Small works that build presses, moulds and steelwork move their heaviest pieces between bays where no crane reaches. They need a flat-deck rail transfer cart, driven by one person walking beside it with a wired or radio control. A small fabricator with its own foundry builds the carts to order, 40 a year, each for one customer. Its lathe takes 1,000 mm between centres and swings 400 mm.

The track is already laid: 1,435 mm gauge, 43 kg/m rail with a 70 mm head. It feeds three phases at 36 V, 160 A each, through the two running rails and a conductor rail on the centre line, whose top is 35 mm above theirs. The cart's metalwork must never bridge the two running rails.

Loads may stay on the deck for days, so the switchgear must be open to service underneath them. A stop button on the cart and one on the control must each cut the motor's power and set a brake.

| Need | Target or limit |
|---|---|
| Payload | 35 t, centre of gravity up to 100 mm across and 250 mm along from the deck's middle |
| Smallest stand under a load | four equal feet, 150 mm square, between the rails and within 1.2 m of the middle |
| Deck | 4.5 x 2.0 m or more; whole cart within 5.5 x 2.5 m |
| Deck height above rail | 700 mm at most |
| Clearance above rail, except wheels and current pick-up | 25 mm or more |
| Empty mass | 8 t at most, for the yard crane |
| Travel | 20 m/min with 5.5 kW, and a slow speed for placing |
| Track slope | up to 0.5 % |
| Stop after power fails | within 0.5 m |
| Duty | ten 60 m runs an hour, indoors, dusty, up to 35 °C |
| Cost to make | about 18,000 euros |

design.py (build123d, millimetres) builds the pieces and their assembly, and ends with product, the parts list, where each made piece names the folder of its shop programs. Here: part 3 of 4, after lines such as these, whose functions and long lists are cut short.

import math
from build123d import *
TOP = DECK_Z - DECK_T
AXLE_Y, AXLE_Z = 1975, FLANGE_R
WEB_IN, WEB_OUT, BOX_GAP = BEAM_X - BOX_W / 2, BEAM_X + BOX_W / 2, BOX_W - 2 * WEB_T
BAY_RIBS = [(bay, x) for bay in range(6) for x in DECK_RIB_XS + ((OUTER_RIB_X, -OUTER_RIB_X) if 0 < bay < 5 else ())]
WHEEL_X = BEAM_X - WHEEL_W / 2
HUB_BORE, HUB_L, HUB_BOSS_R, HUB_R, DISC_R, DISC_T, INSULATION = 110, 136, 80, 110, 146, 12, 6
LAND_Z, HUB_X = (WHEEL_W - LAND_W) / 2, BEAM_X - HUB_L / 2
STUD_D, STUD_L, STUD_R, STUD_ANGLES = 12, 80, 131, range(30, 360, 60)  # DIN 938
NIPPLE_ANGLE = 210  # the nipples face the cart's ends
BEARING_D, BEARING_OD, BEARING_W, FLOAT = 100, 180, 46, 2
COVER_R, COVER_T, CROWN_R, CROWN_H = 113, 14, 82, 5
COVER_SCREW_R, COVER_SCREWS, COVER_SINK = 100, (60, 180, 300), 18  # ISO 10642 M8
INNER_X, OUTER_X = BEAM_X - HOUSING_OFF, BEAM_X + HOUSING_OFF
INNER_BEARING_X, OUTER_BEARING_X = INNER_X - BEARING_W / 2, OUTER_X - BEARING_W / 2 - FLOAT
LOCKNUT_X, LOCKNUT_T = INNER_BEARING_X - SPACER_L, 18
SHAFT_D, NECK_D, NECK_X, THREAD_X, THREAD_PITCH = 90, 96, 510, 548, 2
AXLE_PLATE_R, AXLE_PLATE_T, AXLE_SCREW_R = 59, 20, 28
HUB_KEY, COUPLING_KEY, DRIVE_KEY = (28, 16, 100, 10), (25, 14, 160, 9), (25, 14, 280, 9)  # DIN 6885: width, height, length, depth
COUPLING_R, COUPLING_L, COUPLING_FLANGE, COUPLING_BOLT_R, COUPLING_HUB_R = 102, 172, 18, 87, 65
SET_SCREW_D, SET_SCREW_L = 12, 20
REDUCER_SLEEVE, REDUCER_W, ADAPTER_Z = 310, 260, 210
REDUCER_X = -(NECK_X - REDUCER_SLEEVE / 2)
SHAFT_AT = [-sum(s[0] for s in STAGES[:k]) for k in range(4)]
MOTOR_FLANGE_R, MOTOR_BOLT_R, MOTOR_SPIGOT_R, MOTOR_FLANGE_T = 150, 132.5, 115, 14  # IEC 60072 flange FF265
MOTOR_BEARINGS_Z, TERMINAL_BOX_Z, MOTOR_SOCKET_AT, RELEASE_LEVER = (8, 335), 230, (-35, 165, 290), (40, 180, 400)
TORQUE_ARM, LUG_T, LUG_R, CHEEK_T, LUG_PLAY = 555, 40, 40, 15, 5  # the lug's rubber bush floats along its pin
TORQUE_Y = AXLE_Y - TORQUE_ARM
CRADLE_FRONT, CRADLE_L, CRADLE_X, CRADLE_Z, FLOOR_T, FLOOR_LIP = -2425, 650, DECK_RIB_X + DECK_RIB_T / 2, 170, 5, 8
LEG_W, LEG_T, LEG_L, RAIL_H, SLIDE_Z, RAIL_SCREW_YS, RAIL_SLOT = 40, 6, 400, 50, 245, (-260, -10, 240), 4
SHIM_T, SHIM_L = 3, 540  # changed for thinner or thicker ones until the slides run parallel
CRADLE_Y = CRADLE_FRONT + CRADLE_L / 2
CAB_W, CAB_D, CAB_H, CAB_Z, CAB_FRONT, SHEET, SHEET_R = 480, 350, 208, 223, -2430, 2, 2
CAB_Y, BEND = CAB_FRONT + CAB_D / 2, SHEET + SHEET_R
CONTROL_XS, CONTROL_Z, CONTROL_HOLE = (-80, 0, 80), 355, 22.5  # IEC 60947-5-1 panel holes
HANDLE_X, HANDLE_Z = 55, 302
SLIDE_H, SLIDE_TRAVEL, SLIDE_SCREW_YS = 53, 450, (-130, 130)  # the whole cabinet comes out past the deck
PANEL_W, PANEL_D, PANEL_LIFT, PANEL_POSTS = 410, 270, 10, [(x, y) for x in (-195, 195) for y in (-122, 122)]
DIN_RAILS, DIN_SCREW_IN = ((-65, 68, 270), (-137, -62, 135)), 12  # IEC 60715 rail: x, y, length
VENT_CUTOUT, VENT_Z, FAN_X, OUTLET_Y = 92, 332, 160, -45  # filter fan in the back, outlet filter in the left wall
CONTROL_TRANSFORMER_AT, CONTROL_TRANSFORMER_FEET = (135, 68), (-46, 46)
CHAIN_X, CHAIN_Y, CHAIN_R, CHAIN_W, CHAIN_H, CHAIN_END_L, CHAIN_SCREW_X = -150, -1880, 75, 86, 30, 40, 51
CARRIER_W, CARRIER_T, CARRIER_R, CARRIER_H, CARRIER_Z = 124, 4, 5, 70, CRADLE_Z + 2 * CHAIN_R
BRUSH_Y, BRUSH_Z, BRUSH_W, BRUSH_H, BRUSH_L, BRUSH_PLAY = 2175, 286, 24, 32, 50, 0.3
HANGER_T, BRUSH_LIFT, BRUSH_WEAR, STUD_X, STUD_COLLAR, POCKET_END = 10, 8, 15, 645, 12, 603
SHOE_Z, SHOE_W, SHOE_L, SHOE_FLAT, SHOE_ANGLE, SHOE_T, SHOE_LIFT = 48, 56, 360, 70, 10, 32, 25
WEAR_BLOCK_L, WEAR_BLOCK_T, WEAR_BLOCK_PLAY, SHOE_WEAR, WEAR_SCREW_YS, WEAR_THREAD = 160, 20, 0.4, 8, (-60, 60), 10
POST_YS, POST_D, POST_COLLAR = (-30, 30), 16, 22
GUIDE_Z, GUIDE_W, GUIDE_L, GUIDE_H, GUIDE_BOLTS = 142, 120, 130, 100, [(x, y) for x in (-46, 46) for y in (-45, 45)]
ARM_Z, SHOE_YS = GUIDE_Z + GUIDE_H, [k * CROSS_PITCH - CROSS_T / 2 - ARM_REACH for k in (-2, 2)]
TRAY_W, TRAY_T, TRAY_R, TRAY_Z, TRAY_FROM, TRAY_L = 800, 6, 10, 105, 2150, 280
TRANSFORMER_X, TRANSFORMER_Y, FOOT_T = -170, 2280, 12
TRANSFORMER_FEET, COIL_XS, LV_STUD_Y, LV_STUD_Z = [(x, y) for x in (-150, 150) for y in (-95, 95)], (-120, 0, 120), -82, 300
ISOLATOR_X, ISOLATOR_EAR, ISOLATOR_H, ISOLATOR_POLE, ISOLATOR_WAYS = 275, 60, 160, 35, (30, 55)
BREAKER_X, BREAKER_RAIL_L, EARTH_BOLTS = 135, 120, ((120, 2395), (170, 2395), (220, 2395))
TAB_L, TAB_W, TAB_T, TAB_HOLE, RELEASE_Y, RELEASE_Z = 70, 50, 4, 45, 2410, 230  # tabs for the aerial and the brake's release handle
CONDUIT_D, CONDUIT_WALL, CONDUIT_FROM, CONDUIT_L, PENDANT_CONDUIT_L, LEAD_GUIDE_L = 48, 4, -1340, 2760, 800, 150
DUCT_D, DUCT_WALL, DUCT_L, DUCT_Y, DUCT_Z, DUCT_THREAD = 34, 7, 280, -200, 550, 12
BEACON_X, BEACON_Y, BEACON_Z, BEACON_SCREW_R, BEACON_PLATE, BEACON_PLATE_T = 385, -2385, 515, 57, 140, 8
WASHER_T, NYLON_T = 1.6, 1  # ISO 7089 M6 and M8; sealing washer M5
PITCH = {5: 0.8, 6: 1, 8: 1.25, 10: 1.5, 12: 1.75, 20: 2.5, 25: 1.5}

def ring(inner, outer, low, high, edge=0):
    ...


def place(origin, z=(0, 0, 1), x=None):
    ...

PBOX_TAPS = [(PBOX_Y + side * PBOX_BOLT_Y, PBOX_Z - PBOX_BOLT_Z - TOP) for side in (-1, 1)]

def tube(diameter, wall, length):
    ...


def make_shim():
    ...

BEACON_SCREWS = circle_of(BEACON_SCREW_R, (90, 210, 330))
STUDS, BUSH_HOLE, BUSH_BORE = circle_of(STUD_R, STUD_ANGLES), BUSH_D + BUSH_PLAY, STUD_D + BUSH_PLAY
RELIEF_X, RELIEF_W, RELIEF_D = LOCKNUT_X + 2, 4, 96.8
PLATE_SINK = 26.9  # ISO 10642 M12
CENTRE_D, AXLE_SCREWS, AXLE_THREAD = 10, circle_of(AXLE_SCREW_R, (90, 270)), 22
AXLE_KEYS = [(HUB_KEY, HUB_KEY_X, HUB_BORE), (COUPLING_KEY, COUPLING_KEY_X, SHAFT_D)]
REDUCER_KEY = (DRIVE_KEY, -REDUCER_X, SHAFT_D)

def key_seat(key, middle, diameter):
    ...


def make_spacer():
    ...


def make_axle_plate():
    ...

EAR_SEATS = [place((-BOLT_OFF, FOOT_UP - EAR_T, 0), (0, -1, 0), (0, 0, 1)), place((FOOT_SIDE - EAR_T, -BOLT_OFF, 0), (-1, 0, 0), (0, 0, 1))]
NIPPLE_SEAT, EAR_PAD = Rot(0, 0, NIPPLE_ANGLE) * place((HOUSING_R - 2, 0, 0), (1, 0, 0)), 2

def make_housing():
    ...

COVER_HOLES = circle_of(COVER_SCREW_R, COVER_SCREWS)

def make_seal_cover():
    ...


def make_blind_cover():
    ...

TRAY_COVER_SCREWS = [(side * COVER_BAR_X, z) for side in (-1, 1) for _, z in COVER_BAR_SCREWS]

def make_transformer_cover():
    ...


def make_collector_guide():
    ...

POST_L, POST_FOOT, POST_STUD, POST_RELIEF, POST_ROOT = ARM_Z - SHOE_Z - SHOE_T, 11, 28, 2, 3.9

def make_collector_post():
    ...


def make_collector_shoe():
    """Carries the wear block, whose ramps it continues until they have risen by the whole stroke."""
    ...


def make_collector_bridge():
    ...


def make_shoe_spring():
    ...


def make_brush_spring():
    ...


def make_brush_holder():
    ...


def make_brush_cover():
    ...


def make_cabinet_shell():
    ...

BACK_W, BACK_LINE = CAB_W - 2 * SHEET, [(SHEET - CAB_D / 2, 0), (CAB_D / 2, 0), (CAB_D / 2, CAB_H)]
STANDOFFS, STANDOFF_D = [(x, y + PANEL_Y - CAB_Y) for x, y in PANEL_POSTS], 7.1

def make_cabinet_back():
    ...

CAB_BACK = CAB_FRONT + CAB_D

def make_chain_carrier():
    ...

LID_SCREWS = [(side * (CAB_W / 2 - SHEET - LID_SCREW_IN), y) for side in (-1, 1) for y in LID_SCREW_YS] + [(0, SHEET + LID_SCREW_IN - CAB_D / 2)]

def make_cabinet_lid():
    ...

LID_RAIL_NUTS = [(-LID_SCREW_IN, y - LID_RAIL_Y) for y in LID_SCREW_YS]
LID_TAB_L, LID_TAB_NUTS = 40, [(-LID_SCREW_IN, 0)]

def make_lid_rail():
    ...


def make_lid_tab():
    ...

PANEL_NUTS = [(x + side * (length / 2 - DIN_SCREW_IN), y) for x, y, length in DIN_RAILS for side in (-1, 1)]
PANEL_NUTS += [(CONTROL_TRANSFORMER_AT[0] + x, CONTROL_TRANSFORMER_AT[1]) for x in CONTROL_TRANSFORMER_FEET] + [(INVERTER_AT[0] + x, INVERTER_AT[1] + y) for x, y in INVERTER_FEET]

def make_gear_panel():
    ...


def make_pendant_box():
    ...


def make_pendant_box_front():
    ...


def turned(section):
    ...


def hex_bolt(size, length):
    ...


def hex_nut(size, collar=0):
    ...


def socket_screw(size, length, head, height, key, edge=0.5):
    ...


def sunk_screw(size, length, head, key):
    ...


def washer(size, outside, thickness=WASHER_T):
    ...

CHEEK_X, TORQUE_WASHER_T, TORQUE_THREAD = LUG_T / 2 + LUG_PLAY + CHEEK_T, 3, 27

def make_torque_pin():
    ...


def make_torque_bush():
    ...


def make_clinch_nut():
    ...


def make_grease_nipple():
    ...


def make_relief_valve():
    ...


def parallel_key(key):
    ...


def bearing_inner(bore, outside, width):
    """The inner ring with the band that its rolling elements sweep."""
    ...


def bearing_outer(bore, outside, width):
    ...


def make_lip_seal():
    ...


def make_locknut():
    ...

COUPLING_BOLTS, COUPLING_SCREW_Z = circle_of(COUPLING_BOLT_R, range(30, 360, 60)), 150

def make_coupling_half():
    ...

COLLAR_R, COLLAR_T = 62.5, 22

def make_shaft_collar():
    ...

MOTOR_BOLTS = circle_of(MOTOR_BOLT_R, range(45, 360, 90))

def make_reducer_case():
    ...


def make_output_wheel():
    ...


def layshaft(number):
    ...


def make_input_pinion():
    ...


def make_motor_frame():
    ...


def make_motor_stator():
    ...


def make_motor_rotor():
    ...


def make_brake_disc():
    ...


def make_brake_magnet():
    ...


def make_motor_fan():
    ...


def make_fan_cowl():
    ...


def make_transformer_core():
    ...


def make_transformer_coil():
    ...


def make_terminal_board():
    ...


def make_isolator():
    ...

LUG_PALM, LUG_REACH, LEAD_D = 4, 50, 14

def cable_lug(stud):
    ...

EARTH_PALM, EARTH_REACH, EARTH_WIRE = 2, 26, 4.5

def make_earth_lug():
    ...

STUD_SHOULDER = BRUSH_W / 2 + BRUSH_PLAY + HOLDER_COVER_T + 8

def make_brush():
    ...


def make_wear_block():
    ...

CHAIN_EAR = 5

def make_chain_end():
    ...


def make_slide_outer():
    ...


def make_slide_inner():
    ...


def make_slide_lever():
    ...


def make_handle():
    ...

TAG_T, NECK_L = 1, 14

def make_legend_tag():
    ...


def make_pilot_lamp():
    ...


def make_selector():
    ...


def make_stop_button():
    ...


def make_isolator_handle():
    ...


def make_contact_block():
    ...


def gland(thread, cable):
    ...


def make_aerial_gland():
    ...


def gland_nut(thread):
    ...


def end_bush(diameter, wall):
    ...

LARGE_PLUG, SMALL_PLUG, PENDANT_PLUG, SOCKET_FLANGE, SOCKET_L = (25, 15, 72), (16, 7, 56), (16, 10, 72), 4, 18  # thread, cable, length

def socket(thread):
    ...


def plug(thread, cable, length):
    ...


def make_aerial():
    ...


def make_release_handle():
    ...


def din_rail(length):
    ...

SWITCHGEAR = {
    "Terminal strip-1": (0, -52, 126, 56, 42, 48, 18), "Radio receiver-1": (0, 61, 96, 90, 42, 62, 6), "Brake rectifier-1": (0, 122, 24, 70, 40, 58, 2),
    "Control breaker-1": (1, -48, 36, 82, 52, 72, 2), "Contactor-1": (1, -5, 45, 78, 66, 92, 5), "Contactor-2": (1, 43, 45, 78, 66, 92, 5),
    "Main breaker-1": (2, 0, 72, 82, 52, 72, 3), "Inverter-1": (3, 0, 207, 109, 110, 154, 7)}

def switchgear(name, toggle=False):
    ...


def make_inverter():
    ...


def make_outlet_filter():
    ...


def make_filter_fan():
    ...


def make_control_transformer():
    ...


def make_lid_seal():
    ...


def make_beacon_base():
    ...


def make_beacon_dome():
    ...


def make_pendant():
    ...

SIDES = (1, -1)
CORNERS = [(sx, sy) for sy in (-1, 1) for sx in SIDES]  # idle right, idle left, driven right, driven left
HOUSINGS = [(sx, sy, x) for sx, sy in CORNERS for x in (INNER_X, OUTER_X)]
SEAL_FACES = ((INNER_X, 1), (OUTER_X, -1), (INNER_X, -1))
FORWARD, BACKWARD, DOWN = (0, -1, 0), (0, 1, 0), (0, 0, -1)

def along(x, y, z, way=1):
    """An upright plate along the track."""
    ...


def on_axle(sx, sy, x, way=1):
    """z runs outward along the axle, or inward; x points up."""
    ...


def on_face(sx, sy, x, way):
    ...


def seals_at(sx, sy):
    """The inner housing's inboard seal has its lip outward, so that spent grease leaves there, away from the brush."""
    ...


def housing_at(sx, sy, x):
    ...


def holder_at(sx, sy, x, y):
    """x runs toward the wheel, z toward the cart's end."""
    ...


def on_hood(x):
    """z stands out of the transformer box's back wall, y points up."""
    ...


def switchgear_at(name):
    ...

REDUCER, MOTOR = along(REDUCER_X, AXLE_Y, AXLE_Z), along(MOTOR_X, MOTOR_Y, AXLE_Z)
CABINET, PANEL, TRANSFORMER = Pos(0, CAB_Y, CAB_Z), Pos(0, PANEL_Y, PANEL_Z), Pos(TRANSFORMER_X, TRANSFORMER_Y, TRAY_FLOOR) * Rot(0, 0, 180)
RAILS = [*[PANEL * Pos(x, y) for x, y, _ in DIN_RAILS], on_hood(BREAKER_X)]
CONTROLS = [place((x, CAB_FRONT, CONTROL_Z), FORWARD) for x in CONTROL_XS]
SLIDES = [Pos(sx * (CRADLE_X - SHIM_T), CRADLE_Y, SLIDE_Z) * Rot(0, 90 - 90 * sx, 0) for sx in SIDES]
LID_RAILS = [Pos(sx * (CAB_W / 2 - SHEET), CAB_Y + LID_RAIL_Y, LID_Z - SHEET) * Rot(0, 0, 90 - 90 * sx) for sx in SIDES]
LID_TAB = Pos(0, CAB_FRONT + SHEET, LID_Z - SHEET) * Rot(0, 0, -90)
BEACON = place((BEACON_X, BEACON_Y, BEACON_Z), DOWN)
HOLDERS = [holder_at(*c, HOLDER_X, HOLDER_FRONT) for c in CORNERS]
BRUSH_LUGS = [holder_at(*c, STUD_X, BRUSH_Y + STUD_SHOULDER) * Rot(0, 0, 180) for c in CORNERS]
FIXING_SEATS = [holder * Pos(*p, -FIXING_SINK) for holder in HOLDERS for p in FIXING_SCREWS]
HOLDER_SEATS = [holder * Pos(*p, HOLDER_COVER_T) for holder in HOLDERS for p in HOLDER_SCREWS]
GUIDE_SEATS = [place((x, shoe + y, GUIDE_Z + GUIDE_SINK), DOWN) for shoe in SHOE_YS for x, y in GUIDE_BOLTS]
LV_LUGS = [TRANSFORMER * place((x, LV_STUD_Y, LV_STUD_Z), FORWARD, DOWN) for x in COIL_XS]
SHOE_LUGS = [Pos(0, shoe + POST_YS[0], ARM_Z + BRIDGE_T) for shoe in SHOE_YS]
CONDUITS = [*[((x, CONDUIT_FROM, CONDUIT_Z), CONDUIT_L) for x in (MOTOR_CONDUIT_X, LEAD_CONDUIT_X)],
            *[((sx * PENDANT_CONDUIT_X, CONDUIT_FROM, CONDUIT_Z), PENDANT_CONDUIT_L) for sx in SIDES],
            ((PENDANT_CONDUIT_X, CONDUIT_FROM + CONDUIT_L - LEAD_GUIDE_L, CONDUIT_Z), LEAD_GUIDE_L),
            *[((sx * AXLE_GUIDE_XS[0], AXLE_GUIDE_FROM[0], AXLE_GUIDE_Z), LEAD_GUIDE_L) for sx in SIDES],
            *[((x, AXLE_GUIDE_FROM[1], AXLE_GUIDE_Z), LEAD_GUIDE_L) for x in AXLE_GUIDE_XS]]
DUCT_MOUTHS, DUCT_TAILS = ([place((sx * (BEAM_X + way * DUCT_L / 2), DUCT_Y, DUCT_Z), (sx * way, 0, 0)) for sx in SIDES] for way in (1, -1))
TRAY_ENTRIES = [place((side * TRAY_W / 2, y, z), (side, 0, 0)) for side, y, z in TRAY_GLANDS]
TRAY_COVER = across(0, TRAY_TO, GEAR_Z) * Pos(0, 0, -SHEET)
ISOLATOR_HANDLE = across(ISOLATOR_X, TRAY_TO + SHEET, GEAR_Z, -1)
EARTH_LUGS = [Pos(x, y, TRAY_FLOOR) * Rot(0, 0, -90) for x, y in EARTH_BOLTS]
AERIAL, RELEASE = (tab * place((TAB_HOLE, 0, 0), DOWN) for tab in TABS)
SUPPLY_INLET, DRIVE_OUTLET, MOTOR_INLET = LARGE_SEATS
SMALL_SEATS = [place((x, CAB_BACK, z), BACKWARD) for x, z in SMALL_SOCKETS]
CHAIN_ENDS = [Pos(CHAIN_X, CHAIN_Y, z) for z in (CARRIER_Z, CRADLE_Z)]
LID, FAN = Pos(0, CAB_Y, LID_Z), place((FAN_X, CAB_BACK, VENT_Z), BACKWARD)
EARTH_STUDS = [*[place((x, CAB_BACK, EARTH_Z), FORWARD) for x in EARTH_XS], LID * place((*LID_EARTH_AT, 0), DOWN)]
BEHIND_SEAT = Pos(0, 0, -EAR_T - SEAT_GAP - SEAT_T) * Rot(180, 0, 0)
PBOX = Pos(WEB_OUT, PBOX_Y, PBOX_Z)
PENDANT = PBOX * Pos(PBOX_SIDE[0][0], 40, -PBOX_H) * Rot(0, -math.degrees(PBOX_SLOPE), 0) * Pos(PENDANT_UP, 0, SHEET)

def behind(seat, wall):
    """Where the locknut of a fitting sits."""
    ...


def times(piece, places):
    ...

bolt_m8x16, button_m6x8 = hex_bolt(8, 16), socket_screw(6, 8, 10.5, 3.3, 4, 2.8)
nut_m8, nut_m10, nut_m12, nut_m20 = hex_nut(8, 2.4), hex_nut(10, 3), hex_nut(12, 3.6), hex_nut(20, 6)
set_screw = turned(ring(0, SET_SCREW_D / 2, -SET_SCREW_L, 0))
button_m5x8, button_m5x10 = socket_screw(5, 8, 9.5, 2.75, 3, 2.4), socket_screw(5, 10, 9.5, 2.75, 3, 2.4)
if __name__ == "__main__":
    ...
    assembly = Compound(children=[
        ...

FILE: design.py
        *times(parallel_key(HUB_KEY), [on_axle(*c, 0) * key_seat(*AXLE_KEYS[0]) for c in CORNERS]),  # Hub key
        *times(parallel_key(COUPLING_KEY), [on_axle(*c, 0) * key_seat(*AXLE_KEYS[1]) for c in CORNERS[2:]]),  # Coupling key
        on_axle(*CORNERS[3], 0) * key_seat(*REDUCER_KEY) * parallel_key(DRIVE_KEY),  # Drive key-1
        *times(make_spacer(), [on_axle(*c, x) for c in CORNERS for x in (LOCKNUT_X, HUB_X + HUB_L)]),  # Spacer
        *times(make_locknut(), [on_axle(*c, LOCKNUT_X, -1) for c in CORNERS]),  # Locknut
        *times(make_axle_plate(), [on_axle(*c, OUTER_BEARING_X + BEARING_W) for c in CORNERS]),  # Axle plate
        *times(sunk_screw(12, 40, PLATE_SINK, 8), [on_axle(*c, OUTER_BEARING_X + BEARING_W + AXLE_PLATE_T) * Pos(*p) for c in CORNERS for p in AXLE_SCREWS]),  # Axle screw
        *times(bearing_inner(BEARING_D, BEARING_OD, BEARING_W), [on_axle(*c, x) for c in CORNERS for x in (INNER_BEARING_X, OUTER_BEARING_X)]),  # Bearing inner ring
        *times(bearing_outer(BEARING_D, BEARING_OD, BEARING_W), [on_axle(*c, x) for c in CORNERS for x in (INNER_BEARING_X, OUTER_BEARING_X)]),  # Bearing outer ring
        *times(make_housing(), [housing_at(*h) for h in HOUSINGS]),  # Housing
        *times(make_seal_cover(), [on_face(*c, *face) for c in CORNERS for face in SEAL_FACES]),  # Seal cover
        *times(make_lip_seal(), [seat for c in CORNERS for seat in seals_at(*c)]),  # Lip seal
        *times(make_blind_cover(), [on_face(*c, OUTER_X, 1) for c in CORNERS]),  # Blind cover
        *times(sunk_screw(8, 30, COVER_SINK, 5), [on_face(*c, *face) * Pos(*p, COVER_T) for c in CORNERS for face in (*SEAL_FACES, (OUTER_X, 1)) for p in COVER_HOLES]),  # Cover screw
        *times(make_grease_nipple(), [housing_at(*h) * NIPPLE_SEAT for h in HOUSINGS]),  # Grease nipple
        *times(make_relief_valve(), [on_face(*c, OUTER_X, 1) * Pos(0, 0, COVER_T + CROWN_H) for c in CORNERS]),  # Relief valve
        *times(hex_bolt(20, 100), [housing_at(*h) * EAR_SEATS[0] for h in HOUSINGS]),  # Housing bolt
        *times(nut_m20, [housing_at(*h) * EAR_SEATS[0] * BEHIND_SEAT for h in HOUSINGS]),  # Housing nut
        *times(hex_bolt(20, 90), [housing_at(*h) * EAR_SEATS[1] for h in HOUSINGS]),  # Leg bolt
        *times(hex_nut(20), [housing_at(*h) * EAR_SEATS[1] * BEHIND_SEAT for h in HOUSINGS]),  # Leg nut
        *times(make_coupling_half(), [on_axle(*c, 0) for c in CORNERS[2:]]),  # Coupling half
        *times(set_screw, [place((sx * COUPLING_SCREW_Z, AXLE_Y, AXLE_Z - SHAFT_D / 2 - SET_SCREW_L), DOWN) for sx in SIDES]),  # Coupling screw
        *times(hex_bolt(10, 50), [on_axle(1, 1, COUPLING_FLANGE) * Pos(*p) for p in COUPLING_BOLTS]),  # Coupling bolt
        *times(nut_m10, [on_axle(-1, 1, COUPLING_FLANGE) * Pos(x, -y) for x, y in COUPLING_BOLTS]),  # Coupling nut

        REDUCER * make_reducer_case(),  # Reducer case-1
        REDUCER * make_output_wheel(),  # Output wheel-1
        REDUCER * Pos(SHAFT_AT[1], 0) * layshaft(1),  # Third shaft-1
        REDUCER * Pos(SHAFT_AT[2], 0) * layshaft(2),  # Second shaft-1
        REDUCER * Pos(SHAFT_AT[3], 0) * make_input_pinion(),  # Input pinion-1
        on_axle(*CORNERS[3], NECK_X - REDUCER_SLEEVE, -1) * make_shaft_collar(),  # Shaft collar-1
        place((REDUCER_X + (REDUCER_SLEEVE + COLLAR_T) / 2, AXLE_Y, AXLE_Z - SHAFT_D / 2 - SET_SCREW_L), DOWN) * set_screw,  # Collar screw-1
        REDUCER * Pos(-TORQUE_ARM, 0) * make_torque_bush(),  # Torque bush-1
        place((REDUCER_X + CHEEK_X, TORQUE_Y, AXLE_Z), (1, 0, 0)) * make_torque_pin(),  # Torque pin-1
        place((REDUCER_X - CHEEK_X, TORQUE_Y, AXLE_Z), (-1, 0, 0)) * washer(20.6, 37, TORQUE_WASHER_T),  # Torque washer-1
        place((REDUCER_X - CHEEK_X - TORQUE_WASHER_T, TORQUE_Y, AXLE_Z), (-1, 0, 0)) * nut_m20,  # Torque nut-1
        MOTOR * make_motor_frame(),  # Motor frame-1
        MOTOR * make_motor_stator(),  # Motor stator-1
        MOTOR * make_motor_rotor(),  # Motor rotor-1
        *times(bearing_inner(40, 90, 23), [MOTOR * Pos(0, 0, z) for z in MOTOR_BEARINGS_Z]),  # Motor bearing inner ring
        *times(bearing_outer(40, 90, 23), [MOTOR * Pos(0, 0, z) for z in MOTOR_BEARINGS_Z]),  # Motor bearing outer ring
        MOTOR * make_brake_disc(),  # Brake disc-1
        MOTOR * make_brake_magnet(),  # Brake magnet-1
        MOTOR * make_motor_fan(),  # Motor fan-1
        MOTOR * make_fan_cowl(),  # Fan cowl-1
        *times(hex_bolt(12, 30), [MOTOR * Pos(*p, MOTOR_FLANGE_T) for p in MOTOR_BOLTS]),  # Motor bolt

        *times(end_bush(CONDUIT_D, CONDUIT_WALL), [Pos(0, y, 0) * place(start, way) for start, length in CONDUITS for y, way in ((0, FORWARD), (length, BACKWARD))]),  # Conduit bush
        *times(end_bush(DUCT_D, DUCT_WALL), [*DUCT_TAILS, Pos(BEACON_X, BEACON_Y, BEACON_Z + BEACON_PLATE_T)]),  # Duct bush
        *times(gland(25, 16), [*TRAY_ENTRIES, DUCT_MOUTHS[0]]),  # Large gland
        DUCT_MOUTHS[1] * make_aerial_gland(),  # Aerial gland-1
        AERIAL * make_aerial(),  # Aerial-1
        RELEASE * make_release_handle(),  # Release handle-1
        TRANSFORMER * make_transformer_core(),  # Transformer core-1
        *times(make_transformer_coil(), [TRANSFORMER * Pos(x, 0, 70) for x in COIL_XS]),  # Transformer coil
        TRANSFORMER * make_terminal_board(),  # Terminal board-1
        *times(hex_bolt(12, 20), [TRANSFORMER * place((x, y, -TRAY_T), DOWN) for x, y in TRANSFORMER_FEET]),  # Transformer bolt
        on_hood(ISOLATOR_X) * make_isolator(),  # Isolator-1
        *times(button_m5x10, [on_hood(ISOLATOR_X) * Pos(sx * ISOLATOR_EAR, 0, 6) for sx in SIDES]),  # Isolator screw
        RAILS[2] * din_rail(BREAKER_RAIL_L),  # Breaker rail-1
        *times(button_m5x8, [RAILS[2] * Pos(sx * (BREAKER_RAIL_L / 2 - DIN_SCREW_IN), 0, 1) for sx in SIDES]),  # Breaker screw
        switchgear_at("Main breaker-1") * switchgear("Main breaker-1", toggle=True),  # Main breaker-1
        TRAY_COVER * make_transformer_cover(),  # Transformer cover-1
        *times(button_m6x8, [TRAY_COVER * place((*p, 0), DOWN) for p in TRAY_COVER_SCREWS]),  # Tray screw
        ISOLATOR_HANDLE * make_isolator_handle(),  # Isolator handle-1
        behind(ISOLATOR_HANDLE, SHEET) * gland_nut(22),  # Isolator nut-1
        *times(cable_lug(8), BRUSH_LUGS + LV_LUGS),  # Cable lug
        *times(nut_m8, [lug * Pos(0, 0, LUG_PALM) for lug in BRUSH_LUGS]),  # Lug nut
        *times(bolt_m8x16, [lug * Pos(0, 0, LUG_PALM) for lug in LV_LUGS]),  # Lug bolt
        *times(make_earth_lug(), EARTH_LUGS),  # Earth lug
        *times(hex_bolt(8, 10), [lug * Pos(0, 0, EARTH_PALM) for lug in EARTH_LUGS]),  # Earth bolt

        *times(make_brush_holder(), HOLDERS),  # Brush holder
        *times(washer(6, 12), FIXING_SEATS),  # Fixing washer
        *times(socket_screw(6, 25, 10, 6, 5), [seat * Pos(0, 0, WASHER_T) for seat in FIXING_SEATS]),  # Fixing screw
        *times(make_brush_cover(), HOLDERS),  # Brush cover
        *times(make_brush(), [holder_at(*c, WHEEL_X, BRUSH_Y) for c in CORNERS]),  # Brush
        *times(make_brush_spring(), [place((sx * POCKET_END, sy * BRUSH_Y, BRUSH_Z), (sx, 0, 0)) for sx, sy in CORNERS]),  # Brush spring
        *times(washer(6, 12), HOLDER_SEATS),  # Holder washer
        *times(socket_screw(6, 55, 10, 6, 5), [seat * Pos(0, 0, WASHER_T) for seat in HOLDER_SEATS]),  # Holder screw
        *times(make_collector_guide(), [Pos(0, shoe, GUIDE_Z) for shoe in SHOE_YS]),  # Collector guide
        *times(washer(8, 16), GUIDE_SEATS),  # Guide washer
        *times(socket_screw(8, 80, 13, 8, 6), [seat * Pos(0, 0, WASHER_T) for seat in GUIDE_SEATS]),  # Guide screw
        *times(make_collector_shoe(), [Pos(0, shoe, SHOE_Z) for shoe in SHOE_YS]),  # Collector shoe
        *times(make_wear_block(), [Pos(0, shoe, SHOE_Z) for shoe in SHOE_YS]),  # Wear block
        *times(socket_screw(6, 20, 10, 6, 5), [Pos(0, shoe + y, SHOE_Z + SHOE_T) for shoe in SHOE_YS for y in WEAR_SCREW_YS]),  # Block screw
        *times(make_collector_post(), [Pos(0, shoe + y, SHOE_Z + SHOE_T) for shoe in SHOE_YS for y in POST_YS]),  # Collector post
        *times(make_shoe_spring(), [Pos(0, shoe + y, SHOE_Z + SHOE_T) for shoe in SHOE_YS for y in POST_YS]),  # Shoe spring
        *times(make_collector_bridge(), [Pos(0, shoe, ARM_Z) for shoe in SHOE_YS]),  # Collector bridge
        *times(cable_lug(10), SHOE_LUGS),  # Shoe lug
        *times(nut_m10, [lug * Pos(0, y, z) for lug in SHOE_LUGS for y, z in ((0, LUG_PALM), (POST_YS[1] - POST_YS[0], 0))]),  # Post nut

        CABINET * make_cabinet_shell(),  # Cabinet shell-1
        CABINET * make_cabinet_back(),  # Cabinet back-1
        *times(make_lid_rail(), LID_RAILS),  # Lid rail
        LID_TAB * make_lid_tab(),  # Lid tab-1

        *times(make_clinch_nut(), [rail * place((*p, -SHEET), DOWN) for rail, nuts in zip([*LID_RAILS, LID_TAB], (LID_RAIL_NUTS, LID_RAIL_NUTS, LID_TAB_NUTS)) for p in nuts]),  # Clinch nut
        Pos(CHAIN_X, CAB_BACK, CARRIER_Z) * make_chain_carrier(),  # Chain carrier-1
        *times(make_chain_end(), CHAIN_ENDS),  # Chain end
        *times(button_m5x10, [end * Pos(sx * CHAIN_SCREW_X, 0, CHAIN_EAR) for end in CHAIN_ENDS for sx in SIDES]),  # Chain screw
        *times(tube(STANDOFF_D, STANDOFF_D / 2 - 2.5, PANEL_LIFT), [CABINET * Pos(*p) for p in STANDOFFS]),  # Standoff
        *times(turned(ring(0, 3, 0, 16)), EARTH_STUDS),  # Earth stud
        *times(hex_nut(6, 1.8), [stud * Pos(0, 0, SHEET) for stud in EARTH_STUDS]),  # Earth nut
        LID * Pos(0, 0, -SHEET) * make_lid_seal(),  # Lid seal-1
        LID * make_cabinet_lid(),  # Cabinet lid-1
        *times(washer(5, 10, NYLON_T), [LID * Pos(*p) for p in LID_SCREWS]),  # Lid washer
        *times(button_m5x10, [LID * Pos(*p, NYLON_T) for p in LID_SCREWS]),  # Lid screw
        *times(make_slide_outer(), SLIDES),  # Slide outer
        *times(make_slide_inner(), SLIDES),  # Slide inner
        SLIDES[0] * Pos(-11, -CRADLE_L / 2, 0) * make_slide_lever(),  # Slide lever-1
        *times(make_shim(), [along(sx * (CRADLE_X - SHIM_T / 2), CRADLE_Y, SLIDE_Z) for sx in SIDES]),  # Shim
        *times(socket_screw(6, 16, 10.5, 3.3, 4, 2.8), [place((sx * (CRADLE_X + LEG_T), CRADLE_Y + y, SLIDE_Z), (sx, 0, 0)) for sx in SIDES for y in RAIL_SCREW_YS]),  # Rail screw
        *times(button_m6x8, [place((sx * BACK_W / 2, CAB_Y + y, SLIDE_Z), (-sx, 0, 0)) for sx in SIDES for y in SLIDE_SCREW_YS]),  # Slide screw
        place((0, CAB_FRONT, HANDLE_Z), FORWARD) * make_handle(),  # Handle-1
        *times(button_m5x10, [place((sx * HANDLE_X, CAB_FRONT + SHEET, HANDLE_Z), BACKWARD) for sx in SIDES]),  # Handle screw
        *times(make_legend_tag(), CONTROLS),  # Legend tag
        CONTROLS[0] * Pos(0, 0, TAG_T) * make_pilot_lamp(),  # Pilot lamp-1
        CONTROLS[1] * Pos(0, 0, TAG_T) * make_selector(),  # Selector-1
        CONTROLS[2] * Pos(0, 0, TAG_T) * make_stop_button(),  # Stop button-1
        *times(make_contact_block(), [place((x, CAB_FRONT + SHEET, CONTROL_Z), BACKWARD) for x in CONTROL_XS]),  # Contact block
        *times(socket(LARGE_PLUG[0]), [SUPPLY_INLET, MOTOR_INLET]),  # Large socket
        *times(plug(*LARGE_PLUG), [SUPPLY_INLET, MOTOR_INLET]),  # Large plug
        DRIVE_OUTLET * socket(LARGE_PLUG[0]),  # Drive socket-1
        DRIVE_OUTLET * plug(*LARGE_PLUG),  # Drive plug-1
        *times(gland_nut(LARGE_PLUG[0]), [behind(seat, SHEET) for seat in (SUPPLY_INLET, DRIVE_OUTLET)]),  # Large gland nut
        SMALL_SEATS[0] * socket(SMALL_PLUG[0]),  # Beacon socket-1
        SMALL_SEATS[0] * plug(*SMALL_PLUG),  # Beacon plug-1
        SMALL_SEATS[1] * socket(SMALL_PLUG[0]),  # Aerial socket-1
        SMALL_SEATS[1] * plug(*SMALL_PLUG),  # Aerial plug-1
        SMALL_SEATS[2] * socket(PENDANT_PLUG[0]),  # Pendant socket-1
        SMALL_SEATS[2] * plug(*PENDANT_PLUG),  # Pendant plug-1
        *times(gland_nut(SMALL_PLUG[0]), [*[behind(seat, SHEET) for seat in SMALL_SEATS], behind(AERIAL, TAB_T), behind(RELEASE, TAB_T)]),  # Small gland nut
        FAN * make_filter_fan(),  # Filter fan-1
        place((-CAB_W / 2, CAB_Y + OUTLET_Y, VENT_Z), (-1, 0, 0)) * make_outlet_filter(),  # Outlet filter-1
        PANEL * make_gear_panel(),  # Gear panel-1
        *times(make_clinch_nut(), [PANEL * place((*p, -SHEET), DOWN) for p in PANEL_NUTS]),  # Panel nut
        *times(button_m5x8, [PANEL * Pos(*p, z) for p, z in zip(PANEL_POSTS + PANEL_NUTS, [0] * 4 + [1] * 4 + [2] * 6)]),  # Panel screw
        RAILS[0] * din_rail(DIN_RAILS[0][2]),  # Long rail-1
        RAILS[1] * din_rail(DIN_RAILS[1][2]),  # Short rail-1
        switchgear_at("Control breaker-1") * switchgear("Control breaker-1", toggle=True),  # Control breaker-1
        *times(switchgear("Contactor-1"), [switchgear_at(f"Contactor-{k}") for k in (1, 2)]),  # Contactor
        switchgear_at("Brake rectifier-1") * switchgear("Brake rectifier-1"),  # Brake rectifier-1
        switchgear_at("Inverter-1") * make_inverter(),  # Inverter-1
        switchgear_at("Terminal strip-1") * switchgear("Terminal strip-1"),  # Terminal strip-1
        switchgear_at("Radio receiver-1") * switchgear("Radio receiver-1"),  # Radio receiver-1
        PANEL * Pos(*CONTROL_TRANSFORMER_AT) * make_control_transformer(),  # Control transformer-1

        BEACON * make_beacon_base(),  # Beacon base-1
        BEACON * make_beacon_dome(),  # Beacon dome-1
        *times(socket_screw(6, 12, 10, 6, 5), [BEACON * Pos(x, -y, 6) for x, y in BEACON_SCREWS]),  # Beacon screw
        PBOX * make_pendant_box(),  # Pendant box-1
        PBOX * make_pendant_box_front(),  # Pendant box front-1
        *times(bolt_m8x16, [place((WEB_OUT + SHEET, y, TOP + z), (1, 0, 0)) for y, z in PBOX_TAPS]),  # Box bolt
        PENDANT * make_pendant(),  # Pendant-1
    ])

    # ------------------------------------------------------------ product

    RED, BLACK, GREY, BLUE = "#e2380e paint", "black paint", "#c4c8ca paint", "#2743b5 paint"
    S235, S355, DC01, LAMINATE, BROWN = "mild steel S235", "structural steel S355", "steel DC01", "phenolic laminate", "#4a2c26 plastic"
    DRIVE_BLUE = "#2f62b0 paint"
    GEARBOX = "shaft-mounted three-stage helical reducer, centres 160/112/80, ratio 57.6, 6300 N m, hollow bore 90, oil bath with lip seals"
    BRAKE_MOTOR = "inverter-duty brake motor, frame 132 B5, 380 V 5.5 kW 930 rpm, with 80 N m spring-applied brake and hand release"
    STEP_UP = "three-phase step-up transformer 10 kVA, 36 V to 380 V"
    ROLLER_BEARING, DRAWER_SLIDE = "spherical roller bearing 22220 E W33", "heavy-duty locking drawer slide 53 x 19 x 650 with M6 press nuts"
    WARNING_LAMP = "LED warning beacon with sounder, 36 V 3 W"

    def made(material, finish, *names, **more):
        return {name: {"folder": name.lower().replace(" ", "_"), "material": material, "finish": finish, **more} for name in names}

    def unit(name, finish, grams, material="steel", **more):
        return {"bought": name, "finish": finish, "material": material, "grams": grams, **more}

    def thread(male, size, start, end, pitch=None):
        return {"male": male, "d": size, "pitch": pitch or PITCH[size], "from": list(start), "to": list(end)}

    def axial(male, size, low, high, pitch=None):
        return thread(male, size, (0, 0, high), (0, 0, low), pitch)

    def connector(name, size, poles, grams):
        """A keyed socket, and the plug that screws on to it and grips its cable."""
        return {f"{name} socket": unit(f"keyed panel socket M{size} x 1.5, {poles}, IP67", "black plastic", grams, "PA6 V0", threads=[axial(True, size, -9, 0, 1.5), axial(True, size, SOCKET_FLANGE, SOCKET_L, 1.5)]),
                f"{name} plug": unit(f"keyed screw plug M{size} x 1.5 with cable grip, {poles}, IP67", "black plastic", 2 * grams, "PA6 V0", threads=[axial(False, size, SOCKET_FLANGE, SOCKET_L + 1, 1.5)])}

    def some(name, *numbers):
        return [f"{name}-{n}" for n in numbers]

    def lot(name, index, count):
        """The index-th lot of count copies."""
        return some(name, *range(index * count + 1, (index + 1) * count + 1))

    def lots(index, counts):
        return [copy for name, count in counts.items() for copy in lot(name, index, count)]

    def one(name, index):
        return f"{name}-{index + 1}"

    def join(kind, these, those):
        return [[a, b, kind] for a in ([these] if isinstance(these, str) else these) for b in ([those] if isinstance(those, str) else those)]

    def put(copies, way=None, travel=None):
        return {"put": [copies] if isinstance(copies, str) else copies, **({"from": list(way), "travel": travel} if way else {})}

    def lead_in(copies, *moves):
        return {**put(copies), "path": [list(move) for move in moves]}

    def group(name, *steps):
        return {"group": name, "steps": list(steps)}

    UP, RIGHT, LEFT = (0, 0, 1), (1, 0, 0), (-1, 0, 0)
    AXLES = [*lot("Stub axle", 0, 2), "Half axle-1", "Drive half axle-1"]
    INNER_WEBS, OUTER_WEBS = lot("Duct web", 0, 2), ["Web end-1", "Duct web-3", "Box web-1", "Duct web-3"]  # by side; by corner
    CROSS_BEAMS = ["Axle beam-1", *lot("Cross beam", 0, 5), "Axle beam-2"]
    CONDUIT_NAMES = [*lot("Motor conduit", 0, 2), *lot("Pendant conduit", 0, 2), *lot("Lead guide", 0, 5)]
    CLIPPED_GEAR = [name for name, (mount, *_) in SWITCHGEAR.items() if mount < len(DIN_RAILS)]
    RIBS_BY_BAY = [*[[one("Bay rib", n) for n, (bay, _) in enumerate(BAY_RIBS) if bay == k] for k in range(6)], lot("End rib", 1, 3)]
    axle_thread, neck_thread = [axial(True, BEARING_D, RELIEF_X, THREAD_X, THREAD_PITCH)], [axial(True, 22, -NECK_L, 0, 1)]
    large_thread, small_thread, nipple_thread = [axial(True, 25, -9, 0)], [axial(True, 16, -9, 0, 1.5)], [axial(True, 6, -5, 0)]

    pieces = {
        **made(S355, RED, "Duct web", "Box web", "Web end", "Bottom flange"),
        **made(S235, RED, "Deck", "Diaphragm", "Nose diaphragm", "Seat", "Heel", "Seat rib", "Wheel gusset", "Lifting gusset", "Outrigger", "End plate",
               "Side bar", "Axle beam", "Cross beam", "Bay rib", "End rib", "Torque cheek", "Beam stiffener", "Motor conduit", "Pendant conduit",
               "Lead guide", "Beam duct", "Tab", "Cradle leg", "Cradle rail", "Cradle floor", "Brush hanger", "Beacon bracket", "Collector arm",
               "Transformer tray", "Transformer hood", "Cover bar", "Clamp ring"),
        **made("alloy steel 42CrMo4", "blackened steel", "Stub axle", "Half axle", "Drive half axle", threads=axle_thread),
        **made("alloy steel 42CrMo4", "cast iron", "Wheel", inside=RED),
        **made("cast steel", RED, "Hub"),
        **made("steel C45", "steel", "Spacer"),
        **made(S235, "steel", "Axle plate", "Seat pad"),
        **made("galvanised steel DX51D", "zinc steel", "Shim", "Gear panel"),
        **made("cast steel", BLACK, "Housing"),
        **made("cast iron", BLACK, "Seal cover", "Blind cover"),
        **made(LAMINATE, BROWN, "Insulating sleeve", "Insulating washer", "Insulating bush", "Brush holder", "Brush cover", "Collector guide"),
        **made("spring steel", "blackened steel", "Brush spring", "Shoe spring"),
        **made("copper", "copper", "Collector bridge"),
        **made("copper", "copper", "Collector shoe", threads=[thread(False, 10, (0, y, SHOE_T), (0, y, WEAR_BLOCK_T)) for y in POST_YS]),
        **made("brass C360", "brass", "Collector post", threads=[axial(True, 10, -POST_FOOT, -POST_RELIEF), axial(True, 10, POST_L + POST_STUD, POST_L + POST_RELIEF)]),
        **made(DC01, GREY, "Cabinet shell", "Cabinet back", "Cabinet lid", "Lid rail", "Lid tab"),
        **made(S235, GREY, "Chain carrier"),
        **made(DC01, RED, "Transformer cover"),
        **made(DC01, BLUE, "Pendant box", "Pendant box front"),
        # Screws that have no locking nut are set in medium threadlocker, but for those of lids and terminals
        **{name: {"bought": size} for name, size in {
            "Axle screw": "ISO10642 M12x40", "Wheel nut": "ISO7040 M12", "Coupling bolt": "ISO4017 M10x50", "Coupling nut": "ISO7040 M10",
            "Collar screw": "ISO4026 M12x20", "Coupling screw": "ISO4026 M12x20", "Motor bolt": "ISO4017 M12x30",
            "Torque washer": "ISO7089 M20", "Torque nut": "ISO7040 M20",
            "Transformer bolt": "ISO4017 M12x20", "Isolator screw": "ISO7380 M5x10", "Breaker screw": "ISO7380 M5x8", "Tray screw": "ISO7380 M6x8",
            "Lug nut": "ISO7040 M8", "Lug bolt": "ISO4017 M8x16", "Earth bolt": "ISO4017 M8x10", "Earth stud": "STUD M6x16", "Earth nut": "ISO7040 M6",
            "Fixing screw": "ISO4762 M6x25", "Fixing washer": "ISO7089 M6", "Holder screw": "ISO4762 M6x55", "Holder washer": "ISO7089 M6",
            "Guide screw": "ISO4762 M8x80", "Guide washer": "ISO7089 M8", "Block screw": "ISO4762 M6x20", "Post nut": "ISO7040 M10",
            "Clinch nut": "CLINCH M5", "Panel nut": "CLINCH M5", "Standoff": "STANDOFF M5x10", "Lid screw": "ISO7380 M5x10", "Lid washer": "NYLON M5",
            "Rail screw": "ISO7380 M6x16", "Slide screw": "ISO7380 M6x8", "Handle screw": "ISO7380 M5x10", "Chain screw": "ISO7380 M5x10",
            "Panel screw": "ISO7380 M5x8", "Beacon screw": "ISO4762 M6x12", "Box bolt": "ISO4017 M8x16"}.items()},
        **{name: {"bought": size, "finish": "blackened steel"} for name, size in {
            "Housing bolt": "ISO4017 M20x100", "Housing nut": "ISO7040 M20", "Leg bolt": "ISO4017 M20x90", "Leg nut": "ISO4032 M20", "Cover screw": "ISO10642 M8x30"}.items()},
        "Wheel stud": unit("stud DIN 938 M12 x 80, class 8.8", RED, 75, threads=[axial(True, STUD_D, -DISC_T, 0), axial(True, STUD_D, STUD_L, STUD_L - 30)]),
        "Torque pin": unit("shoulder screw ISO 7379 25 x 80, M20, class 12.9", "blackened steel", 500, threads=[axial(True, 20, -2 * CHEEK_X - TORQUE_THREAD, -2 * CHEEK_X)]),
        "Torque bush": unit("rubber-metal bush 25 x 50 x 40 with steel sleeves, 15 kN", "black rubber", 220),
        "Hub key": unit("parallel key DIN 6885 A 28 x 16 x 100", "steel", 330),
        "Coupling key": unit("parallel key DIN 6885 A 25 x 14 x 160", "steel", 425),
        "Drive key": unit("parallel key DIN 6885 A 25 x 14 x 280", "steel", 755),
        "Locknut": unit("shaft locknut KM 20, M100 x 2, with locking insert", "blackened steel", 700, threads=[axial(False, BEARING_D, LOCKNUT_T, 0, THREAD_PITCH)]),
        "Bearing inner ring": unit(ROLLER_BEARING, "steel", 3200),
        "Bearing outer ring": unit(ROLLER_BEARING, "steel", 1700),
        "Lip seal": unit("radial shaft seal DIN 3760 A 120 x 150 x 12", "black rubber", 110, "rubber NBR"),
        "Grease nipple": unit("grease nipple DIN 71412 A M6", "blackened steel", 3, threads=nipple_thread),
        "Relief valve": unit("grease relief valve M6, opens at 0.3 bar", "blackened steel", 3, threads=nipple_thread),
        # The coupling's teeth take up what the half axles are out of line; each half is drawn as one solid
        "Coupling half": unit("half of a drum gear coupling, bore 90, 7100 N m", "blackened steel", 14000, threads=[thread(False, SET_SCREW_D, (-COUPLING_HUB_R, 0, COUPLING_SCREW_Z), (-SHAFT_D / 2, 0, COUPLING_SCREW_Z))]),
        "Shaft collar": unit("shaft collar DIN 705 A 90", "blackened steel", 990, threads=[thread(False, SET_SCREW_D, (-COLLAR_R, 0, COLLAR_T / 2), (-SHAFT_D / 2, 0, COLLAR_T / 2))]),
        "Reducer case": unit(GEARBOX, DRIVE_BLUE, 88000, "cast iron", threads=[thread(False, 12, (SHAFT_AT[3] + x, y, ADAPTER_Z), (SHAFT_AT[3] + x, y, ADAPTER_Z - 18)) for x, y in MOTOR_BOLTS]),
        "Output wheel": unit(GEARBOX, "steel", 52000),
        "Third shaft": unit(GEARBOX, "steel", 21000),
        "Second shaft": unit(GEARBOX, "steel", 8200),
        "Input pinion": unit(GEARBOX, "steel", 3100),
        "Motor frame": unit(BRAKE_MOTOR, DRIVE_BLUE, 38000, "cast iron", threads=[thread(False, 25, MOTOR_SOCKET_AT, (*MOTOR_SOCKET_AT[:2], MOTOR_SOCKET_AT[2] - 12))]),
        "Motor stator": unit(BRAKE_MOTOR, "copper", 30000),
        "Motor rotor": unit(BRAKE_MOTOR, "steel", 28000),
        "Motor bearing inner ring": unit(BRAKE_MOTOR, "steel", 380),
        "Motor bearing outer ring": unit(BRAKE_MOTOR, "steel", 250),
        "Brake disc": unit(BRAKE_MOTOR, "blackened steel", 1200),
        "Brake magnet": unit(BRAKE_MOTOR, "zinc steel", 8500),
        "Motor fan": unit(BRAKE_MOTOR, "black plastic", 250, "PP"),
        "Fan cowl": unit(BRAKE_MOTOR, DRIVE_BLUE, 2200),
        "Release handle": unit("twist-lock pull handle M16 with Bowden cable, for the brake's hand release", "black plastic", 180, threads=small_thread),
        "Transformer core": unit(STEP_UP, "blackened steel", 52000, threads=[thread(False, 12, (x, y, 0), (x, y, FOOT_T)) for x, y in TRANSFORMER_FEET]),
        "Transformer coil": unit(STEP_UP, "copper", 11000, "copper"),
        "Terminal board": unit(STEP_UP, BROWN, 1200, "bakelite", threads=[thread(False, 8, (x, LV_STUD_Y, LV_STUD_Z), (x, LV_STUD_Y + 14, LV_STUD_Z)) for x in COIL_XS]),
        "Isolator": unit("moulded-case circuit breaker and isolator, 3 poles, 160 A, with twin tunnel terminals and spindle", "dark grey plastic", 2100, "PA6 V0"),
        "Isolator handle": unit("rotary isolator handle with door interlock, takes a padlock", "#e8323c plastic", 110, "PA6", threads=neck_thread),
        "Isolator nut": unit("fixing nut M22 x 1", "black plastic", 3, "PA6", threads=[axial(False, 22, 5, 0, 1)]),
        "Cable lug": unit("tubular cable lug 50 mm2 M8", "brass", 35, "copper"),
        "Shoe lug": unit("tubular cable lug 50 mm2 M10", "brass", 35, "copper"),
        "Earth lug": unit("tubular cable lug 6 mm2 M8", "brass", 5, "copper"),
        "Brush": unit("copper-graphite brush 32 x 24 x 50 with M8 terminal stud, 160 A", "brass", 230, "copper",
                      threads=[thread(True, 8, (STUD_X - WHEEL_X, 0, STUD_SHOULDER), (STUD_X - WHEEL_X, 0, STUD_SHOULDER + 14))]),
        "Wear block": unit("copper-graphite collector block 160 x 56 x 20 with two M6 inserts, 400 A", "cast iron", 850, "copper",
                           threads=[thread(False, 6, (0, y, WEAR_BLOCK_T), (0, y, WEAR_BLOCK_T - WEAR_THREAD)) for y in WEAR_SCREW_YS]),
        "Lid seal": unit("self-adhesive closed-cell foam sealing strip 5 x 4.5", "black rubber", 8, "foam"),
        "Slide outer": unit(DRAWER_SLIDE, "zinc steel", 1280, threads=[thread(False, 6, (0, y, 0), (-7, y, 0)) for y in RAIL_SCREW_YS]),
        "Slide inner": unit(DRAWER_SLIDE, "zinc steel", 1110, threads=[thread(False, 6, (-19, y + CAB_Y - CRADLE_Y, 0), (-11, y + CAB_Y - CRADLE_Y, 0)) for y in SLIDE_SCREW_YS]),
        "Slide lever": unit(DRAWER_SLIDE, "#1673e0 plastic", 12, "PA6"),
        "Chain end": unit("end bracket with strain relief for an energy chain 70 x 20, radius 75", "black plastic", 60, "PA6"),
        "Handle": unit("bow handle 110 x 35, M5", "chrome", 90, threads=[thread(False, 5, (s * HANDLE_X, 0, 0), (s * HANDLE_X, 0, 11)) for s in SIDES]),
        "Legend tag": unit("legend carrier for 22 mm controls", "#2b2f9e plastic", 2, "ABS"),
        "Pilot lamp": unit("pilot lamp 22 mm, LED 36 V", "#a3121f plastic", 14, "PC", threads=neck_thread),
        "Selector": unit("selector switch 22 mm, two poles, pendant - off - radio", "black plastic", 20, "PA6", threads=neck_thread),
        "Stop button": unit("emergency stop button 22 mm, 40 head, twist to release", "#e8323c plastic", 30, "PA6", threads=neck_thread),
        "Contact block": unit("fixing ring with terminal block for 22 mm controls, 10 A", "black plastic", 25, "PA6", threads=[axial(False, 22, 13, 0, 1)]),
        # Only the M25 connectors carry 380 V. Their sleeves are on the feeding side, so no pin is live when parted, and no plug fits a neighbour's socket
        **connector("Large", LARGE_PLUG[0], "5 poles and earth, 400 V 30 A, pins in the socket, touch-proof sleeves in the plug", 35),
        **connector("Drive", LARGE_PLUG[0], "5 poles and earth, 400 V 30 A, touch-proof sleeves in the socket, pins in the plug", 35),
        **connector("Beacon", SMALL_PLUG[0], "2 poles, 60 V 5 A", 10), **connector("Aerial", SMALL_PLUG[0], "coaxial, 50 ohm", 10),
        **connector("Pendant", PENDANT_PLUG[0], "8 poles, 60 V 5 A", 10),
        "Large gland": unit("nylon cable gland M25 x 1.5 for cables of 9 to 17", "black plastic", 22, "PA6", threads=large_thread),
        "Aerial gland": unit("nylon cable gland M16 x 1.5 for cables of 4.5 to 10, in a reducer to M25 x 1.5", "black plastic", 22, "PA6", threads=large_thread),
        "Large gland nut": unit("nylon locknut M25 x 1.5", "black plastic", 3, "PA6", threads=[axial(False, 25, 5, 0)]),
        "Small gland nut": unit("nylon locknut M16 x 1.5", "black plastic", 2, "PA6", threads=[axial(False, 16, 5, 0, 1.5)]),
        "Conduit bush": unit("push-in conduit end bush for a 40 bore", "black plastic", 4, "PA6"),
        "Duct bush": unit("push-in conduit end bush for a 20 bore", "black plastic", 2, "PA6"),
        "Aerial": unit("panel aerial 433 MHz, M16", "black plastic", 25, "ABS", threads=small_thread),
        "Long rail": unit("top-hat rail 35 x 7.5 x 270", "zinc steel", 95),
        "Short rail": unit("top-hat rail 35 x 7.5 x 135", "zinc steel", 47),
        "Breaker rail": unit("top-hat rail 35 x 7.5 x 120", "zinc steel", 42),
        "Main breaker": unit("clip-on circuit breaker, 3 poles, 400 V B20, with type B residual-current trip 300 mA", "white plastic", 480, "PA6 V0"),
        "Control breaker": unit("clip-on circuit breaker, 2 poles, 400 V C2", "white plastic", 230, "PA6 V0"),
        "Contactor": unit("clip-on contactor, 3 poles and 1 NO auxiliary, 400 V 25 A, coil 36 V", "dark grey plastic", 400, "PA6 V0"),
        "Inverter": unit("vector inverter 380 V 7.5 kW, 17 A, 150 % for a minute, loses 150 W, with heat sink and fan, braking resistor, brake relay, overload and phase-loss trips", "dark grey plastic", 2600, "aluminium A380"),
        "Filter fan": unit("snap-in filter fan 105 x 105, 36 V 12 W, 25 m3/h, IP54", "grey plastic", 350, "ABS V0"),
        "Outlet filter": unit("snap-in outlet filter 105 x 105, IP54", "grey plastic", 70, "ABS V0"),
        "Brake rectifier": unit("clip-on brake rectifier 380 V to 170 V, 1 A, with varistor", "black plastic", 70, "PA6 V0"),
        "Terminal strip": unit("clip-on terminal strip, 18 ways, 6 mm2 41 A", "grey plastic", 290, "PA6 V0"),
        "Radio receiver": unit("clip-on radio receiver 433 MHz with stop, start and travel relays, 36 V 4 W", "#e8b820 plastic", 320, "ABS V0"),
        "Control transformer": unit("control transformer 380 V to 36 V, 100 VA, fused", "blackened steel", 1900),
        "Beacon base": unit(WARNING_LAMP, "black plastic", 260, "ABS"),
        "Beacon dome": unit(WARNING_LAMP, "#a3121f plastic", 120, "PC"),
        "Pendant": unit("pendant station with stop, start and two-step forward and reverse buttons, 36 V", "#e8b820 plastic", 450, "ABS")}

    def wheel_on_axle(c):
        return [AXLES[c], *lots(c, {"Wheel": 1, "Hub": 1, "Insulating sleeve": 1, "Insulating washer": 2, "Insulating bush": len(STUDS), "Clamp ring": 1, "Wheel stud": len(STUDS),
                                    "Wheel nut": len(STUDS), "Hub key": 1, "Spacer": 2, "Locknut": 1, "Axle plate": 1, "Axle screw": 2, "Bearing inner ring": 2})]

    IDLERS, SHOES = ("right idle wheel", "left idle wheel"), ("near shoe", "far shoe")
    SOCKETS, PLUGS = ({f"{name} {half}": 1 for name in ("Large", "Drive", "Beacon", "Aerial", "Pendant")} for half in ("socket", "plug"))  # on the cabinet
    BRUSHES = [f"{end} {side} brush" for end in ("near", "far") for side in ("right", "left")]
    bodies = {
        "frame": ["Deck-1"],
        **{name: wheel_on_axle(c) for c, name in enumerate(IDLERS)},
        "driven wheelset": [*wheel_on_axle(2), *wheel_on_axle(3), *lots(0, {"Coupling key": 2, "Coupling half": 2, "Coupling screw": 2, "Coupling bolt": 6, "Coupling nut": 6,
                                                                           "Drive key": 1, "Output wheel": 1, "Shaft collar": 1, "Collar screw": 1})],
        "third shaft": ["Third shaft-1"],
        "second shaft": ["Second shaft-1"],
        "rotor": ["Motor rotor-1", "Input pinion-1", *lot("Motor bearing inner ring", 0, 2), "Brake disc-1", "Motor fan-1"],
        "drawer": [*CLIPPED_GEAR, *lots(0, {
            "Cabinet shell": 1, "Cabinet back": 1, "Lid rail": 2, "Lid tab": 1, "Clinch nut": 5, "Chain carrier": 1, "Chain end": 1, "Chain screw": 2, "Standoff": 4,
            "Earth stud": 5, "Earth nut": 5, "Lid seal": 1, "Cabinet lid": 1, "Lid washer": 5, "Lid screw": 5, "Slide inner": 2, "Slide lever": 1, "Slide screw": 4,
            "Handle": 1, "Handle screw": 2, "Legend tag": 3, "Pilot lamp": 1, "Selector": 1, "Stop button": 1, "Contact block": 3, **SOCKETS, **PLUGS,
            "Large gland nut": 2, "Small gland nut": 3, "Gear panel": 1,
            "Panel nut": 10, "Panel screw": 14, "Long rail": 1, "Short rail": 1, "Control transformer": 1, "Inverter": 1, "Filter fan": 1, "Outlet filter": 1})],
        **{name: lots(c, {"Brush": 1, "Cable lug": 1, "Lug nut": 1}) for c, name in enumerate(BRUSHES)},
        **{name: lots(k, {"Collector shoe": 1, "Wear block": 1, "Block screw": 2, "Collector post": 2, "Shoe spring": 2, "Collector bridge": 1, "Shoe lug": 1, "Post nut": 2})
           for k, name in enumerate(SHOES)}}

    # The frame and the sheet boxes are MAG welded, the lid rails spot welded. The leg nuts are welded on once the seats are drilled, since the heels leave no room for a spanner.
    # Ribs, diaphragms and gussets are welded along every edge that a torch reaches; only their main seams are listed
    joins = join("weld", "Web end-1", "Box web-1")
    for k, inner in enumerate(INNER_WEBS):
        outriggers = lot("Outrigger", k, 7)
        joins += join("weld", inner, [*lot("Diaphragm", k, 9), *some("Nose diaphragm", k + 1, k + 3), *CROSS_BEAMS])
        joins += join("weld", list(dict.fromkeys([inner, *OUTER_WEBS[k::2]])), [one("Bottom flange", k), "Deck-1"]) + join("weld", [inner, OUTER_WEBS[k + 2]], one("Beam duct", k))
        joins += join("weld", OUTER_WEBS[k], outriggers[:3]) + join("weld", OUTER_WEBS[k + 2], outriggers[3:]) + join("weld", one("Side bar", k), [*outriggers, "Deck-1", *lot("End plate", 0, 2)])
    for c, outer in enumerate(OUTER_WEBS):
        joins += join("weld", [INNER_WEBS[c % 2], outer], [one("Seat", c), one("End plate", c // 2)]) + join("weld", one("Seat rib", c), outer)
        joins += join("weld", [outer, one("Side bar", c % 2)], lots(c, {"Wheel gusset": 2, "Lifting gusset": 1}))
        joins += join("weld", [one("Seat", c), one("Bottom flange", c % 2)], lot("Heel", c, 2))
        joins += join("weld", one("Seat", c), [one("Bottom flange", c % 2), *lots(c, {"Seat pad": 4, "Leg nut": 2, "Brush hanger": 1})])
        joins += join("weld", [one(("End rib", "Bay rib")[c // 2], c % 2), "Cradle floor-1", one("Cradle rail", c % 2)], one("Cradle leg", c))
        joins += join("press", one("Insulating sleeve", c), [one("Hub", c), one("Wheel", c)]) + join("press", AXLES[c], lots(c, {"Hub": 1, "Bearing inner ring": 2}))
    for k in range(6):
        joins += join("weld", RIBS_BY_BAY[k], [*CROSS_BEAMS[k:k + 2], "Deck-1"])
    for k in range(2):
        joins += join("weld", lot("End rib", k, 3), [one("Axle beam", k), one("End plate", k), "Deck-1"]) + join("weld", one("Collector arm", k), one("Cross beam", 4 * k))
        joins += join("weld", one("Lid rail", k), "Cabinet shell-1") + join("press", one("Lid rail", k), lot("Clinch nut", k, 2))
        joins += join("press", AXLES[k + 2], one("Coupling half", k)) + join("press", one("Beam duct", k), one("Duct bush", k))
    joins += [[one("Lip seal", k), one("Seal cover", k), "press"] for k in range(12)] + join("press", "Torque bush-1", "Reducer case-1")
    joins += join("weld", "Deck-1", [*CROSS_BEAMS, *lot("End plate", 0, 2), "Transformer tray-1"])
    joins += join("weld", "Cross beam-5", [*lot("Torque cheek", 0, 2), "Beam stiffener-1", "Lead guide-1"])
    joins += join("weld", CONDUIT_NAMES[:2], CROSS_BEAMS[1:6]) + join("weld", CONDUIT_NAMES[2:4], CROSS_BEAMS[1:3])
    joins += join("weld", "Axle beam-1", some("Lead guide", 2, 3)) + join("weld", "Axle beam-2", some("Lead guide", 4, 5))
    joins += join("weld", "Beacon bracket-1", "End plate-1") + join("press", "Beacon bracket-1", "Duct bush-3") + join("weld", "Side bar-2", "Tab-1")
    joins += join("weld", "Transformer tray-1", ["Transformer hood-1", *lot("Cover bar", 0, 2), "Tab-2"])
    joins += join("weld", "Cabinet shell-1", ["Cabinet back-1", "Lid tab-1"]) + join("press", "Lid tab-1", "Clinch nut-5") + join("weld", "Cabinet back-1", "Chain carrier-1")
    joins += join("press", "Cabinet back-1", lots(0, {"Standoff": 4, "Earth stud": 4}))
    joins += join("glue", "Lid seal-1", "Cabinet lid-1") + join("press", "Cabinet lid-1", "Earth stud-5") + join("press", "Gear panel-1", lot("Panel nut", 0, 10))
    joins += [[conduit, one("Conduit bush", 2 * k + end), "press"] for k, conduit in enumerate(CONDUIT_NAMES) for end in range(2)]
    joins += [[name, ("Long rail-1", "Short rail-1", "Breaker rail-1")[mount], "clamp"] for name, (mount, *_) in SWITCHGEAR.items() if mount < len(RAILS)]
    joins += join("snap", "Filter fan-1", "Cabinet back-1") + join("snap", "Outlet filter-1", "Cabinet shell-1")
    joins += join("weld", "Pendant box-1", "Pendant box front-1") + join("rests", "Pendant-1", ["Pendant box-1", "Pendant box front-1"])

    def beam(k):
        out = (SIDES[k], 0, 0)

        def both_ends(counts):
            return [*lots(k, counts), *lots(k + 2, counts)]

        return group(
            f"main beam {k + 1}", put(INNER_WEBS[k]), put([*lot("Diaphragm", k, 9), *both_ends({"Nose diaphragm": 1})], out, 50),
            *[put(web, out, 50) for web in dict.fromkeys(OUTER_WEBS[k::2])], put(one("Beam duct", k), out, 300),
            put(one("Bottom flange", k), DOWN, 50), put(both_ends({"Seat": 1}), DOWN, 350), put(both_ends({"Heel": 2}), DOWN, 100), put(both_ends({"Seat pad": 4}), DOWN, 350),
            put([*lot("Outrigger", k, 7), *both_ends({"Wheel gusset": 2, "Lifting gusset": 1})], out, 80), put(both_ends({"Seat rib": 1}), out, 80))

    def half_wheelset(c):
        sx, sy = CORNERS[c]
        out, inward, nipple = (sx, 0, 0), (-sx, 0, 0), (0, -sy * math.cos(math.radians(NIPPLE_ANGLE)), math.sin(math.radians(NIPPLE_ANGLE)))
        covers, seals, rings = lot("Seal cover", c, 3), lot("Lip seal", c, 3), [[one(f"Bearing {r} ring", 2 * c + k) for r in ("inner", "outer")] for k in range(2)]
        screws, washers = [lot("Cover screw", 4 * c + k, 3) for k in range(4)], lot("Insulating washer", c, 2)
        drive = [put("Drive key-1", UP, 30), put(["Reducer case-1", "Output wheel-1", "Third shaft-1", "Second shaft-1", "Input pinion-1"], inward, 560),
                 put("Torque bush-1", inward, 60), put("Shaft collar-1", inward, 300), put("Collar screw-1", DOWN, 30)]
        coupling = [put(one("Coupling key", c - 2), UP, 30), put(one("Coupling half", c - 2), inward, 190), put(one("Coupling screw", c - 2), DOWN, 30)]
        return [
            group(f"wheel {c + 1}", put(one("Hub", c)), put(lot("Wheel stud", c, len(STUDS)), inward, 30), put(one("Insulating sleeve", c), inward, 100), put(washers[0], inward, 100),
                  put(lot("Insulating bush", c, len(STUDS)), inward, 100), put(one("Wheel", c), inward, 140), put(washers[1], inward, 60), put(one("Clamp ring", c), inward, 60),
                  put(lot("Wheel nut", c, len(STUDS)), inward, 40)),
            *[group(f"{name} housing {c + 1}", put(one("Housing", 2 * c + k)), put(covers[k], way, 30), put(seals[k], way, 20), put(screws[k], way, 40), put(one("Grease nipple", 2 * c + k), nipple, 20))
              for k, (name, way) in enumerate((("inner", out), ("outer", inward)))],
            group(f"half wheelset {c + 1}", put(AXLES[c]), put(one("Hub key", c), UP, 30), put(f"@wheel {c + 1}", out, 240),
                  put(f"@inner housing {c + 1}", inward, 700), put(rings[0], inward, 670), put(one("Spacer", 2 * c), inward, 620), put(covers[2], inward, 620),
                  put(seals[2], inward, 600), put(screws[2], inward, 40), put(one("Locknut", c), inward, 590),
                  put(one("Spacer", 2 * c + 1), out, 100), put(f"@outer housing {c + 1}", out, 110), put(rings[1], out, 80), put(one("Axle plate", c), out, 40),
                  put(lot("Axle screw", c, 2), out, 40), put(one("Blind cover", c), out, 30), put(screws[3], out, 40), put(one("Relief valve", c), out, 20),
                  *(drive if c == 3 else []), *(coupling if sy > 0 else []))]
